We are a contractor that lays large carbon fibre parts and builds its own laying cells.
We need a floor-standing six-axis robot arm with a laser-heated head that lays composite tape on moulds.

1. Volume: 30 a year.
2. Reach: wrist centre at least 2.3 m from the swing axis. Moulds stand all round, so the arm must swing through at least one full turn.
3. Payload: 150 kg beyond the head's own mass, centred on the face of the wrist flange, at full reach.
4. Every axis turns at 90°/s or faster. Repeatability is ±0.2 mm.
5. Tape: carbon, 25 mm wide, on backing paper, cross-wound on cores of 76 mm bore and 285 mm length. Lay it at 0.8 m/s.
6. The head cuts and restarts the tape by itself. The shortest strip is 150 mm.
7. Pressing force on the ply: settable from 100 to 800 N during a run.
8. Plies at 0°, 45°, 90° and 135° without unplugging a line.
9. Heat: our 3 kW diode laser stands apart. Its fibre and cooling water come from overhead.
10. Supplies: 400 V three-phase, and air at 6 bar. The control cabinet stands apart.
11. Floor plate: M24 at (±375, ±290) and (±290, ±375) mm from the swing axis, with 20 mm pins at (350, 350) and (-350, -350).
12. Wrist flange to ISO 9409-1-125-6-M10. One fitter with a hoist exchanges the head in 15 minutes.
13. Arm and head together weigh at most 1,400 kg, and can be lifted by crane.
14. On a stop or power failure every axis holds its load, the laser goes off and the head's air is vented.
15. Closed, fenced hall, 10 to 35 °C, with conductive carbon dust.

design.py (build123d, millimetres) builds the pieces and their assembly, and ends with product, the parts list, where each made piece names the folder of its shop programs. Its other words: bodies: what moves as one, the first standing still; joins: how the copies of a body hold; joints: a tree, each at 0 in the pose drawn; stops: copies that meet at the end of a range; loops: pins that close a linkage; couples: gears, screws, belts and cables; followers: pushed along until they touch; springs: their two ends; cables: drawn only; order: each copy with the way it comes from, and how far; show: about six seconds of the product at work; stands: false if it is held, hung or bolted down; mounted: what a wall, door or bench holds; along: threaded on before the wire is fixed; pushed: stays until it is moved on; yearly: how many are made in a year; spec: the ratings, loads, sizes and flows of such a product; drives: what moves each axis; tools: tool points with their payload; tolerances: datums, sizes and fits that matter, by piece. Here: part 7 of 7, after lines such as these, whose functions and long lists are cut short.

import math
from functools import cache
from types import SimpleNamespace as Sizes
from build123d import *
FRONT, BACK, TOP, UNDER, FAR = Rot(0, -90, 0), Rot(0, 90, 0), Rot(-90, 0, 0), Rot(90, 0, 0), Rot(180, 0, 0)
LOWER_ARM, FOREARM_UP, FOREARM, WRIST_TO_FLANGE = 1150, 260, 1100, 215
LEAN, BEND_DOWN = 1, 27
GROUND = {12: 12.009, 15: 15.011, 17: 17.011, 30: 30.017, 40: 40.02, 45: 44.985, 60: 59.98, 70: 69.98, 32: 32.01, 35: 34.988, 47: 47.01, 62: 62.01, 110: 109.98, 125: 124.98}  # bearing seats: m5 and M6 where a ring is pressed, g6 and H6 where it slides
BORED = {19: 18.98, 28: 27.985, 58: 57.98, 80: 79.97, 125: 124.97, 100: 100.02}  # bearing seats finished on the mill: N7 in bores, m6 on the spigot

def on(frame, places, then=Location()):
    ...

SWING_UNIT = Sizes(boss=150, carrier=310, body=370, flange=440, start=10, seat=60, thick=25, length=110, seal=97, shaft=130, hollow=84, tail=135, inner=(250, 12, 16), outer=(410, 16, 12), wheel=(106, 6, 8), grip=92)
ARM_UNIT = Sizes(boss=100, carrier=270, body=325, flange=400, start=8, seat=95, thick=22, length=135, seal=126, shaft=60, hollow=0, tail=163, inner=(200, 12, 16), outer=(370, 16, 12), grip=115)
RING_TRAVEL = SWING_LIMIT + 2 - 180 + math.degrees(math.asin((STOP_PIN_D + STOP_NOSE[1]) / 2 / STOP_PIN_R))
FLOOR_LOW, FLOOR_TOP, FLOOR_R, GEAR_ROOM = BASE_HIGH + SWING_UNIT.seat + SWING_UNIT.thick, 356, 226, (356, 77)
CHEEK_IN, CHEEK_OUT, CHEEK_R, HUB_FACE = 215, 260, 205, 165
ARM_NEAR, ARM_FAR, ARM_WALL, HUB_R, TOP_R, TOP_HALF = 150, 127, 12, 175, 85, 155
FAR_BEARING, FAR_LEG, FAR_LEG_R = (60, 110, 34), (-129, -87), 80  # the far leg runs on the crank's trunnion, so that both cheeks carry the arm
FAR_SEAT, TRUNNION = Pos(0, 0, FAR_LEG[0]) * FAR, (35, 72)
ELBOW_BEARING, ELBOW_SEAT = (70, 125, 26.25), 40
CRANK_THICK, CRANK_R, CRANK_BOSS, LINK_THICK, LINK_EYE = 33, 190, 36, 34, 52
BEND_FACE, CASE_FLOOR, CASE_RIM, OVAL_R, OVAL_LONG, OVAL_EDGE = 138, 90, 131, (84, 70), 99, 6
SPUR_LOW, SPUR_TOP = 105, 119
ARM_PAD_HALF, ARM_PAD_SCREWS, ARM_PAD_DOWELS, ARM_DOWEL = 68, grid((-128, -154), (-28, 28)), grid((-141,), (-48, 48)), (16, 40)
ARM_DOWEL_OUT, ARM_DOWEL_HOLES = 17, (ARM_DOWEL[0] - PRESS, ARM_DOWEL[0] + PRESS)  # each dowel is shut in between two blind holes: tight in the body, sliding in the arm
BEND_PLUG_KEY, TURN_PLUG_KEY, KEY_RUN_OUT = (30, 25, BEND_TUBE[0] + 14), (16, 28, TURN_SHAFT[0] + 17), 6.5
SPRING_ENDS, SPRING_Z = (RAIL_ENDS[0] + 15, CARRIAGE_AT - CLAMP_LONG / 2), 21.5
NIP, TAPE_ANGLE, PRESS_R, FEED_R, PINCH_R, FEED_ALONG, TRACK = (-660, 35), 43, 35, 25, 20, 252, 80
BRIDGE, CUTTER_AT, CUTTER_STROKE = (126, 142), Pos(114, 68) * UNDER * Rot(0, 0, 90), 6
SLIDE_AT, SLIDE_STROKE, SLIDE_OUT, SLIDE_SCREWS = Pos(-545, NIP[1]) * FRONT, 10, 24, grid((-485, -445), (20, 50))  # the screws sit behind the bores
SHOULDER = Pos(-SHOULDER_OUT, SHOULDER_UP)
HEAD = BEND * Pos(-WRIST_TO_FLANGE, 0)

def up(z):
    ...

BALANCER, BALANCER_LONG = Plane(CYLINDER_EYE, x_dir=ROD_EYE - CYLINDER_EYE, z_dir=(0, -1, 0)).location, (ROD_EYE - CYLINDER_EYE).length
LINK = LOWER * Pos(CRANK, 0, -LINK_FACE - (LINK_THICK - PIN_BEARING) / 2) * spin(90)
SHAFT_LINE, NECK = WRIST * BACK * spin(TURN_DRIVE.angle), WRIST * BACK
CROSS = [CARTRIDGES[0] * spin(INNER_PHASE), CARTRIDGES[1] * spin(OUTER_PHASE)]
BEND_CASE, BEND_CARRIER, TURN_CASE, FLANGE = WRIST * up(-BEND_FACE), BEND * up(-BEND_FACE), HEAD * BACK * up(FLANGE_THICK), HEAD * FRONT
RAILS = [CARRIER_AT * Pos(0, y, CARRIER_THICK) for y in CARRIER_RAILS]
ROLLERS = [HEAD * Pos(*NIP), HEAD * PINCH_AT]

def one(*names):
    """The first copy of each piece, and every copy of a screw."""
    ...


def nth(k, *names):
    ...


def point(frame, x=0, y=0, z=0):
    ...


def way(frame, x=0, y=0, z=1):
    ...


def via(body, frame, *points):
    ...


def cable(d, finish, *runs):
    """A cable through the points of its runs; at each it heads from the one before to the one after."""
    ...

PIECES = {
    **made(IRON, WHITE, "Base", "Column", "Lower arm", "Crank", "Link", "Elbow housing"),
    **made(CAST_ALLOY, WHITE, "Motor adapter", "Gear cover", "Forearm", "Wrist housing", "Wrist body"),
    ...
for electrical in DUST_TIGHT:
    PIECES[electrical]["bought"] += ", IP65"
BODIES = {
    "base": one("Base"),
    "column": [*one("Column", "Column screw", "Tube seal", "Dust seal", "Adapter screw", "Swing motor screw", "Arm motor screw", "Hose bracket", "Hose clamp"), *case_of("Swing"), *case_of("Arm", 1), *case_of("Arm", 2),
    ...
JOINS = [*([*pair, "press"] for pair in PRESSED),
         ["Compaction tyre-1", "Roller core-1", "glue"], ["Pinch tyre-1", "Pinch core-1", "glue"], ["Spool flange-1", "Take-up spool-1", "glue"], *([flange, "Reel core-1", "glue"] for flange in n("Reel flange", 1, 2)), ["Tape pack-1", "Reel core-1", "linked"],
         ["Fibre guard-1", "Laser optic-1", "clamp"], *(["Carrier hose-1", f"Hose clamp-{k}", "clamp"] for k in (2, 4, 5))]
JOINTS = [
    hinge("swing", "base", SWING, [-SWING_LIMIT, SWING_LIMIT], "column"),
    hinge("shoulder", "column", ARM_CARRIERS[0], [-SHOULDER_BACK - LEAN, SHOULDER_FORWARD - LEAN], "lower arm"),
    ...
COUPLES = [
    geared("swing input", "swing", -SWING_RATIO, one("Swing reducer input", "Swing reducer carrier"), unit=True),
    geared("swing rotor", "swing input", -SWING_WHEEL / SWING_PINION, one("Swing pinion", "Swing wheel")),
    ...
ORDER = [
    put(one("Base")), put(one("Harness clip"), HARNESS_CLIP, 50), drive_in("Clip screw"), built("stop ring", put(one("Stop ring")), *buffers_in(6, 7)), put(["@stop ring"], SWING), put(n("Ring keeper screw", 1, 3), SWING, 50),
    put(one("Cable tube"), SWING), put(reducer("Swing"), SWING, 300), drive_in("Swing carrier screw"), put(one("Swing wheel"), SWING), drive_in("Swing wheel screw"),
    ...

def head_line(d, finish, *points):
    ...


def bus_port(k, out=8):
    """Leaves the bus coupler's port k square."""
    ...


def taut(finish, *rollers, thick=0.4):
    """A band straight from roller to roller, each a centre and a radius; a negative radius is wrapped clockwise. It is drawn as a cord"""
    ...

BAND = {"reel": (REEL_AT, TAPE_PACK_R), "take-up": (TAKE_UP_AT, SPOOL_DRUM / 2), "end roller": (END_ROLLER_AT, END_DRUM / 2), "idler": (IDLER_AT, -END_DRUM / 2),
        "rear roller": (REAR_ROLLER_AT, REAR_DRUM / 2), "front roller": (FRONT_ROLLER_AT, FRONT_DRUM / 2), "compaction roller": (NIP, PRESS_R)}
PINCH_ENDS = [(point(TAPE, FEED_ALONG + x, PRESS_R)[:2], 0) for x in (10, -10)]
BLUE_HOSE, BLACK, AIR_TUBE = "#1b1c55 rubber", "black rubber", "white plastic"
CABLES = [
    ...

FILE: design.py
    # Valve block to the compaction, cutter and pinch cylinders, two tubes each; the one that presses the roller on runs through the force valve
    head_line(6, AIR_TUBE, (-108, 51, 141), (-108, 51, 151), (-136, 38, 176), (-153, 28, 156), (-141, 40, 100), (-194, 25, 30), (-255, 16, 36), (-298, -11, 38), (-312, -11, 38)),
    head_line(6, AIR_TUBE, (-312, -11, 2), (-304, -11, 2), (-284, 8, 2), (-304, 27, 3), (-403, 24, 20), (-435, 24, 20)),
    head_line(6, AIR_TUBE, (-108, 73, 141), (-108, 73, 151), (-136, 60, 176), (-153, 50, 156), (-141, 62, 100), (-194, 47, 18), (-403, 46, 20), (-435, 46, 20)),
    # Valve block to the air knife, with a bow for the roller's stroke
    cable(6, AIR_TUBE, via("head", HEAD, (-136, 62, 86), (-144, 62, 84), (-153, 50, 58), (-200, 36, 48), (-300, 20, 66), (-440, -5, 66), (-530, -35, 55), (-585, -35, 30)),
          via("compactor", ROLLERS[0], (55, -34, 20), (55, -12, 20))),
    *(head_line(6, AIR_TUBE, (-108, y, 141), (-108, y, 146), (-134, y - 16, 173), (-152, y - 31, 151), (-148, y - 11, 70), (-202, y - 15, 35), (-300, y - 25, 58), (-480, y - 15, 72), (y - 632, y - 14, 70), (y - 666, 90, 42), (y - 666, 90, 32)) for y in (95, 117)),
    *(head_line(6, AIR_TUBE, (-136, 110 + z, 92), (-146, 110 + z, 88), (-152, 110 + z, 60), (-200, 106, z + 18), (-330, 100, z), (-378, 105, z), (-402, 128, z)) for z in (-10, 10)),
    # Bus coupler to valve block, pressure sensor, force valve, the cutter's position sensor, stroke sensor, tape sensor, pyrometer and camera
    head_line(5, BLACK, *bus_port(1, 20), (-160, 270, 205), (-112, 170, 208), (-108, 139, 160), (-108, 139, 141)),
    head_line(5, BLACK, *bus_port(0, 15), (-175, 240, 170), (-160, 60, 190), (-170, -10, 217), (-170, -28, 217)),
    head_line(5, BLACK, *bus_port(2), (-200, 285, 158), (-212, 235, 135), (-212, 130, 72), (-250, 40, 40), (-275, -2, 22), (-300, -11, 20), (-312, -11, 20)),
    head_line(8, BLACK, *bus_port(3), (-208, 297, 171), (-230, 242, 147), (-225, 140, 85), (-289, 98, 75), (-410, 114, 75), (-500, 125, 84), (-545, 118, 78), (-571, 110, 42), (-571, 110, 32)),
    head_line(8, BLACK, *bus_port(4), (-201, 315, 171), (-230, 256, 147), (-247, 135, 108), (-313, 85, 128), (-519, -10, 120), (-586, -74, 71), (-598, -57, 14), (-570, -14, 0), (-536, 2, 0), (-526, 2, 0)),
    head_line(5, BLACK, *bus_port(5), (-207, 345, 158), (-224, 335, 110), (-212, 315, 15), (-232, 305, -21), (-242, 305, -21)),
    head_line(5, BLACK, *bus_port(6), (-212, 368, 160), (-245, 400, 110), (-300, 440, 55), (-400, 480, 65), (-455, 492, 86), (-480, 474, 89), (-487, 461, 87)),
    head_line(5, BLACK, *bus_port(7), (-221, 386, 159), (-250, 395, 106), (-302, 405, 55), (-420, 395, 75), (-505, 395, 112), (-570, 420, 92), (-632, 480, 42), (-655, 598, -3), (-616, 622, -15), (-598, 592, -15), (-600, 574, -15)),
    # Cooling water, which arrives with the laser's fibre
    *(head_line(10, "#9dbbe6 plastic", (-295, 861, z), (-322, 826, z), (-480, 629, z + 14), (-590, 532, z + 70), (-589, 456 + z, 101), (-548, 432 + z, 59), (-548, 432 + z, 40)) for z in (0, 14)),
    # The tape, from the reel over the rollers and through the chutes to the nip; its paper, to the take-up spool
    taut("black plastic", *(BAND[name] for name in ("reel", "end roller", "idler", "rear roller", "front roller")), PINCH_ENDS[0]),
    taut("black plastic", PINCH_ENDS[1], BAND["compaction roller"]),
    taut("white plastic", BAND["reel"], BAND["take-up"]),
]


def band(place, d, size, **more):
    return {"at": point(place), "d": d, "size": size, **more}


def arm_dowel_bands(face, d):
    return [band(hole, d, "H7", position=0.035) for hole in on(face, ARM_PAD_DOWELS, up(-10))]


def pose(swing=0, shoulder=0, elbow=0, roll=0, bend=0, turn=0):
    return {"swing": swing, "shoulder": shoulder, "elbow": elbow, "forearm roll": roll, "bend": bend, "flange turn": turn}


def upright(shoulder, elbow):
    return pose(shoulder=shoulder, elbow=elbow, bend=round(90 - LEAN - BEND_DOWN - shoulder - elbow, 1))


def lay(shoulder, elbow, tape):
    """A stretch of the course: the head stays upright while so much tape runs out."""
    rollers = {"feed": -FEED_R, **{name: radius for name, (_, radius) in BAND.items()}}
    turns = {name: round(math.degrees(tape / radius)) for name, radius in rollers.items()}
    return {"move": {**upright(shoulder, elbow), **turns}, "seconds": 0.7, "steady": True}


COURSE = [(25, 30.8), (35, 14), (45, -3.9), (55, -22.6)]  # shoulder and elbow along one level strip of tape

product = {
    "name": "Six-axis robot arm with composite tape laying head",
    "yearly": 30,
    "pieces": PIECES,
    "bodies": BODIES,

    "joins": JOINS,
    "joints": JOINTS,
    "loops": [{"between": ["link", "elbow housing"], "at": point(LINK, LOWER_ARM, 0, LINK_THICK / 2), "axis": way(LINK)},
              {"between": ["balancer rod", "lower arm"], "at": point(BALANCER, BALANCER_LONG), "axis": way(BALANCER)},
              # The wrist's drives pass through the roll and bend axes: the next three are keyed couplings, of which two slide
              *({"between": [f"{drive} shaft", f"{drive} stub"], "type": "slot", "along": way(SHAFT_LINE), "at": point(SHAFT_LINE, shaft / 2 + 1, 0, z), "axis": way(SHAFT_LINE * BACK)}
                for drive, (shaft, _, z) in (("bend", BEND_PLUG_KEY), ("turn", TURN_PLUG_KEY))),
              {"between": ["inner spur", "inner cross shaft"], "at": point(CROSS[0], 8.5, 0, SPUR_LOW), "axis": way(CROSS[0] * BACK)}],
    "couples": COUPLES,
    "followers": [{"joint": "stop ring", "between": one("Stop ring", "Stop pin"), "pushed": True}],
    "stops": [{"joint": "stop ring", "at": side * RING_TRAVEL, "between": [f"Stop buffer-{k}", "Base-1"]} for side, k in ((-1, 6), (1, 7))],
    "springs": [{"copy": "Retractor spring-1", "from": ["elbow housing", point(RAILS[0], SPRING_ENDS[0], 0, SPRING_Z)], "to": ["retractor", point(RAILS[0], SPRING_ENDS[1], 0, SPRING_Z)]}],
    "drives": [
        {"joint": "swing", "by": nth(1, "Main motor stator", "Main motor rotor"), "rated": 3100, "peak": 7800, "speed": 120, "brake": True},
        {"joint": "shoulder", "by": nth(2, "Main motor stator", "Main motor rotor"), "rated": 4900, "peak": 12250, "speed": 115, "brake": True},  # the balancer adds 5000 N m at full reach
        {"joint": "elbow", "by": nth(3, "Main motor stator", "Main motor rotor"), "rated": 4900, "peak": 12250, "speed": 110, "brake": True, "with": "shoulder"},
        {"joint": "forearm roll", "by": nth(1, "Wrist motor stator", "Wrist motor rotor"), "rated": 980, "peak": 2450, "speed": 180, "brake": True},
        {"joint": "bend", "by": nth(2, "Wrist motor stator", "Wrist motor rotor"), "rated": 1000, "peak": 2500, "speed": 170, "brake": True, "with": "forearm roll"},
        {"joint": "flange turn", "by": nth(3, "Wrist motor stator", "Wrist motor rotor"), "rated": 600, "peak": 1500, "speed": 220, "brake": True, "with": "bend"},  # and with the forearm roll
        {"joint": "feed", "by": nth(1, "Gear motor", "Gear motor shaft"), "rated": 2, "peak": 5, "speed": 2300},
        {"joint": "take-up", "by": nth(2, "Gear motor", "Gear motor shaft"), "rated": 2, "peak": 5, "speed": 2300},
        {"joint": "cutter", "by": one("Cutter cylinder", "Cutter slide"), "rated": 180, "peak": 240, "speed": 300},
        {"joint": "pinch", "by": one("Pinch cylinder", "Pinch slide"), "rated": 280, "peak": 370, "speed": 100},
        {"joint": "compactor", "by": one("Compaction cylinder", "Compaction slide"), "rated": 1125, "peak": 1500, "speed": 200},
    ],
    "tools": [{"on": "Tool flange-1", "at": point(FLANGE), "payload_kg": 150}],  # beyond the head's own mass; the flange is rated for 233 kg
    # 400 V three-phase, from six servo amplifiers in the cabinet through the power socket: 21 A (peak 60 A, for 2 s) to each main motor, 6.5 A (peak 18 A) to each wrist motor, by its own 12 mm cable.
    # 24 V 6 A, from the cabinet's brake relay through the second signal socket, the board and each motor's 8 mm cable: 1.2 A to each main brake, 0.8 A to each wrist brake.
    # Each brake returns on its own line to its amplifier's brake output and its release button; a 33 V suppressor across the coil lets it close in 0.04 s.
    # 24 V 0.3 A, unswitched, by the same socket; the board makes 5 V 0.6 A of it for the six encoders. Each answers its amplifier on a pair of its own, through the third signal socket.
    # 24 V 30 A, through the stop contactor, two poles of the power socket and the conduit to the head's terminal box: the drive module runs the feed and take-up motors
    # (5 A, peak 12.5 A each) with their encoders and the reel brake (10 mm cables), and reads reel sensor and tension sensor; the same rail holds the dump valve open, behind a 1 A fuse of its own (5 mm cables).
    # 24 V 4 A, unswitched, and fieldbus, through the first signal socket: the bus coupler runs valve block and force valve, and reads pressure sensor, cutter sensor, stroke sensor, tape sensor, pyrometer and camera (5 and 8 mm cables).
    # Air at 6 bar, through the panel's inlet and the conduit to regulator, dump valve, valve block and both ends of each cylinder. The head's lines unplug at terminal box and regulator.
    # The force valve sets 100 to 800 N on the roller, while cutter and pinch keep the full pressure. The block's fourth valve blows the air knife whenever the laser is on.
    # The controller corrects the arm's height by the stroke sensor, and lets the laser fire only while the roller is within 0.5 of mid-stroke.
    # The laser stands apart: its light and the optic's cooling water come down from the cell's ceiling, and the optic takes no current.
    # The cabinet fuses each rail. Earth reaches the base by its own screw and each motor by its power cable. The robot works in a locked cell.
    # The stop buttons are on cabinet and pendant: they shut the laser and cut the head's drive rail, which vents all cylinders; the amplifiers stop the arm,
    # close the brakes, and only then lose their contactor.
    "cables": CABLES,
    "order": ORDER,
    "show": [
        {"move": {**pose(35, 10, 18, -15, 10, -20), "compactor": -SLIDE_STROKE}, "seconds": 1.3},
        {"move": {**upright(*COURSE[0]), "compactor": 0}, "seconds": 1.2},  # the roller presses at mid-stroke, in line with the chutes
        *(lay(*station, tape) for station, tape in zip(COURSE[1:], (260, 495, 690))),
        {"move": {**upright(*COURSE[-1]), "cutter": CUTTER_STROKE}, "seconds": 0.3},
        {"move": {**pose(), "cutter": 0}, "seconds": 1.5},
    ],
    "stands": False,
    "mounted": one("Base"),
    "tolerances": {
        "Column": {"features": [band(Pos(0, FLOOR_LOW + 10), SWING_UNIT.body, "H8"), *(band(SHOULDER * up(side * (CHEEK_OUT - 20)), ARM_UNIT.body, "H8") for side in (1, -1))]},
        "Lower arm": {"datums": [[HUB_R - 30, 0, HUB_FACE], [0, 0, HUB_FACE - 4]],
                      "features": [*(band(Pos(0, LOWER_ARM, side * (TOP_HALF - 20)), GROUND[ELBOW_BEARING[1]], "JS6", position=0.04) for side in (1, -1)), band(FAR_SEAT * up(-20), GROUND[FAR_BEARING[1]], "JS6", position=0.04)]},
        "Link": {"features": [band(Pos(x, 0, LINK_THICK / 2), BORED[80], "JS7") for x in (0, LOWER_ARM)]},
        "Wrist housing": {"features": [band(up(CASE_FLOOR - 6), BORED[100], [-0.018, 0.018])]},
        "Wrist body": {"features": [band(up(CASE_FLOOR - 6), BORED[125], "JS7"), *arm_dowel_bands(up(-BEND_FACE) * FAR, ARM_DOWEL_HOLES[0])]},
        "Wrist arm": {"features": arm_dowel_bands(FAR, ARM_DOWEL_HOLES[1])},
        "together": [["Elbow housing", "Gear cover"], ["Back plate", "Spine plate"]],
    },
    "spec": {"grams": 1_205_000, "volts": 400, "mates": [["Tool flange-1", "PCD 125"]]},
}
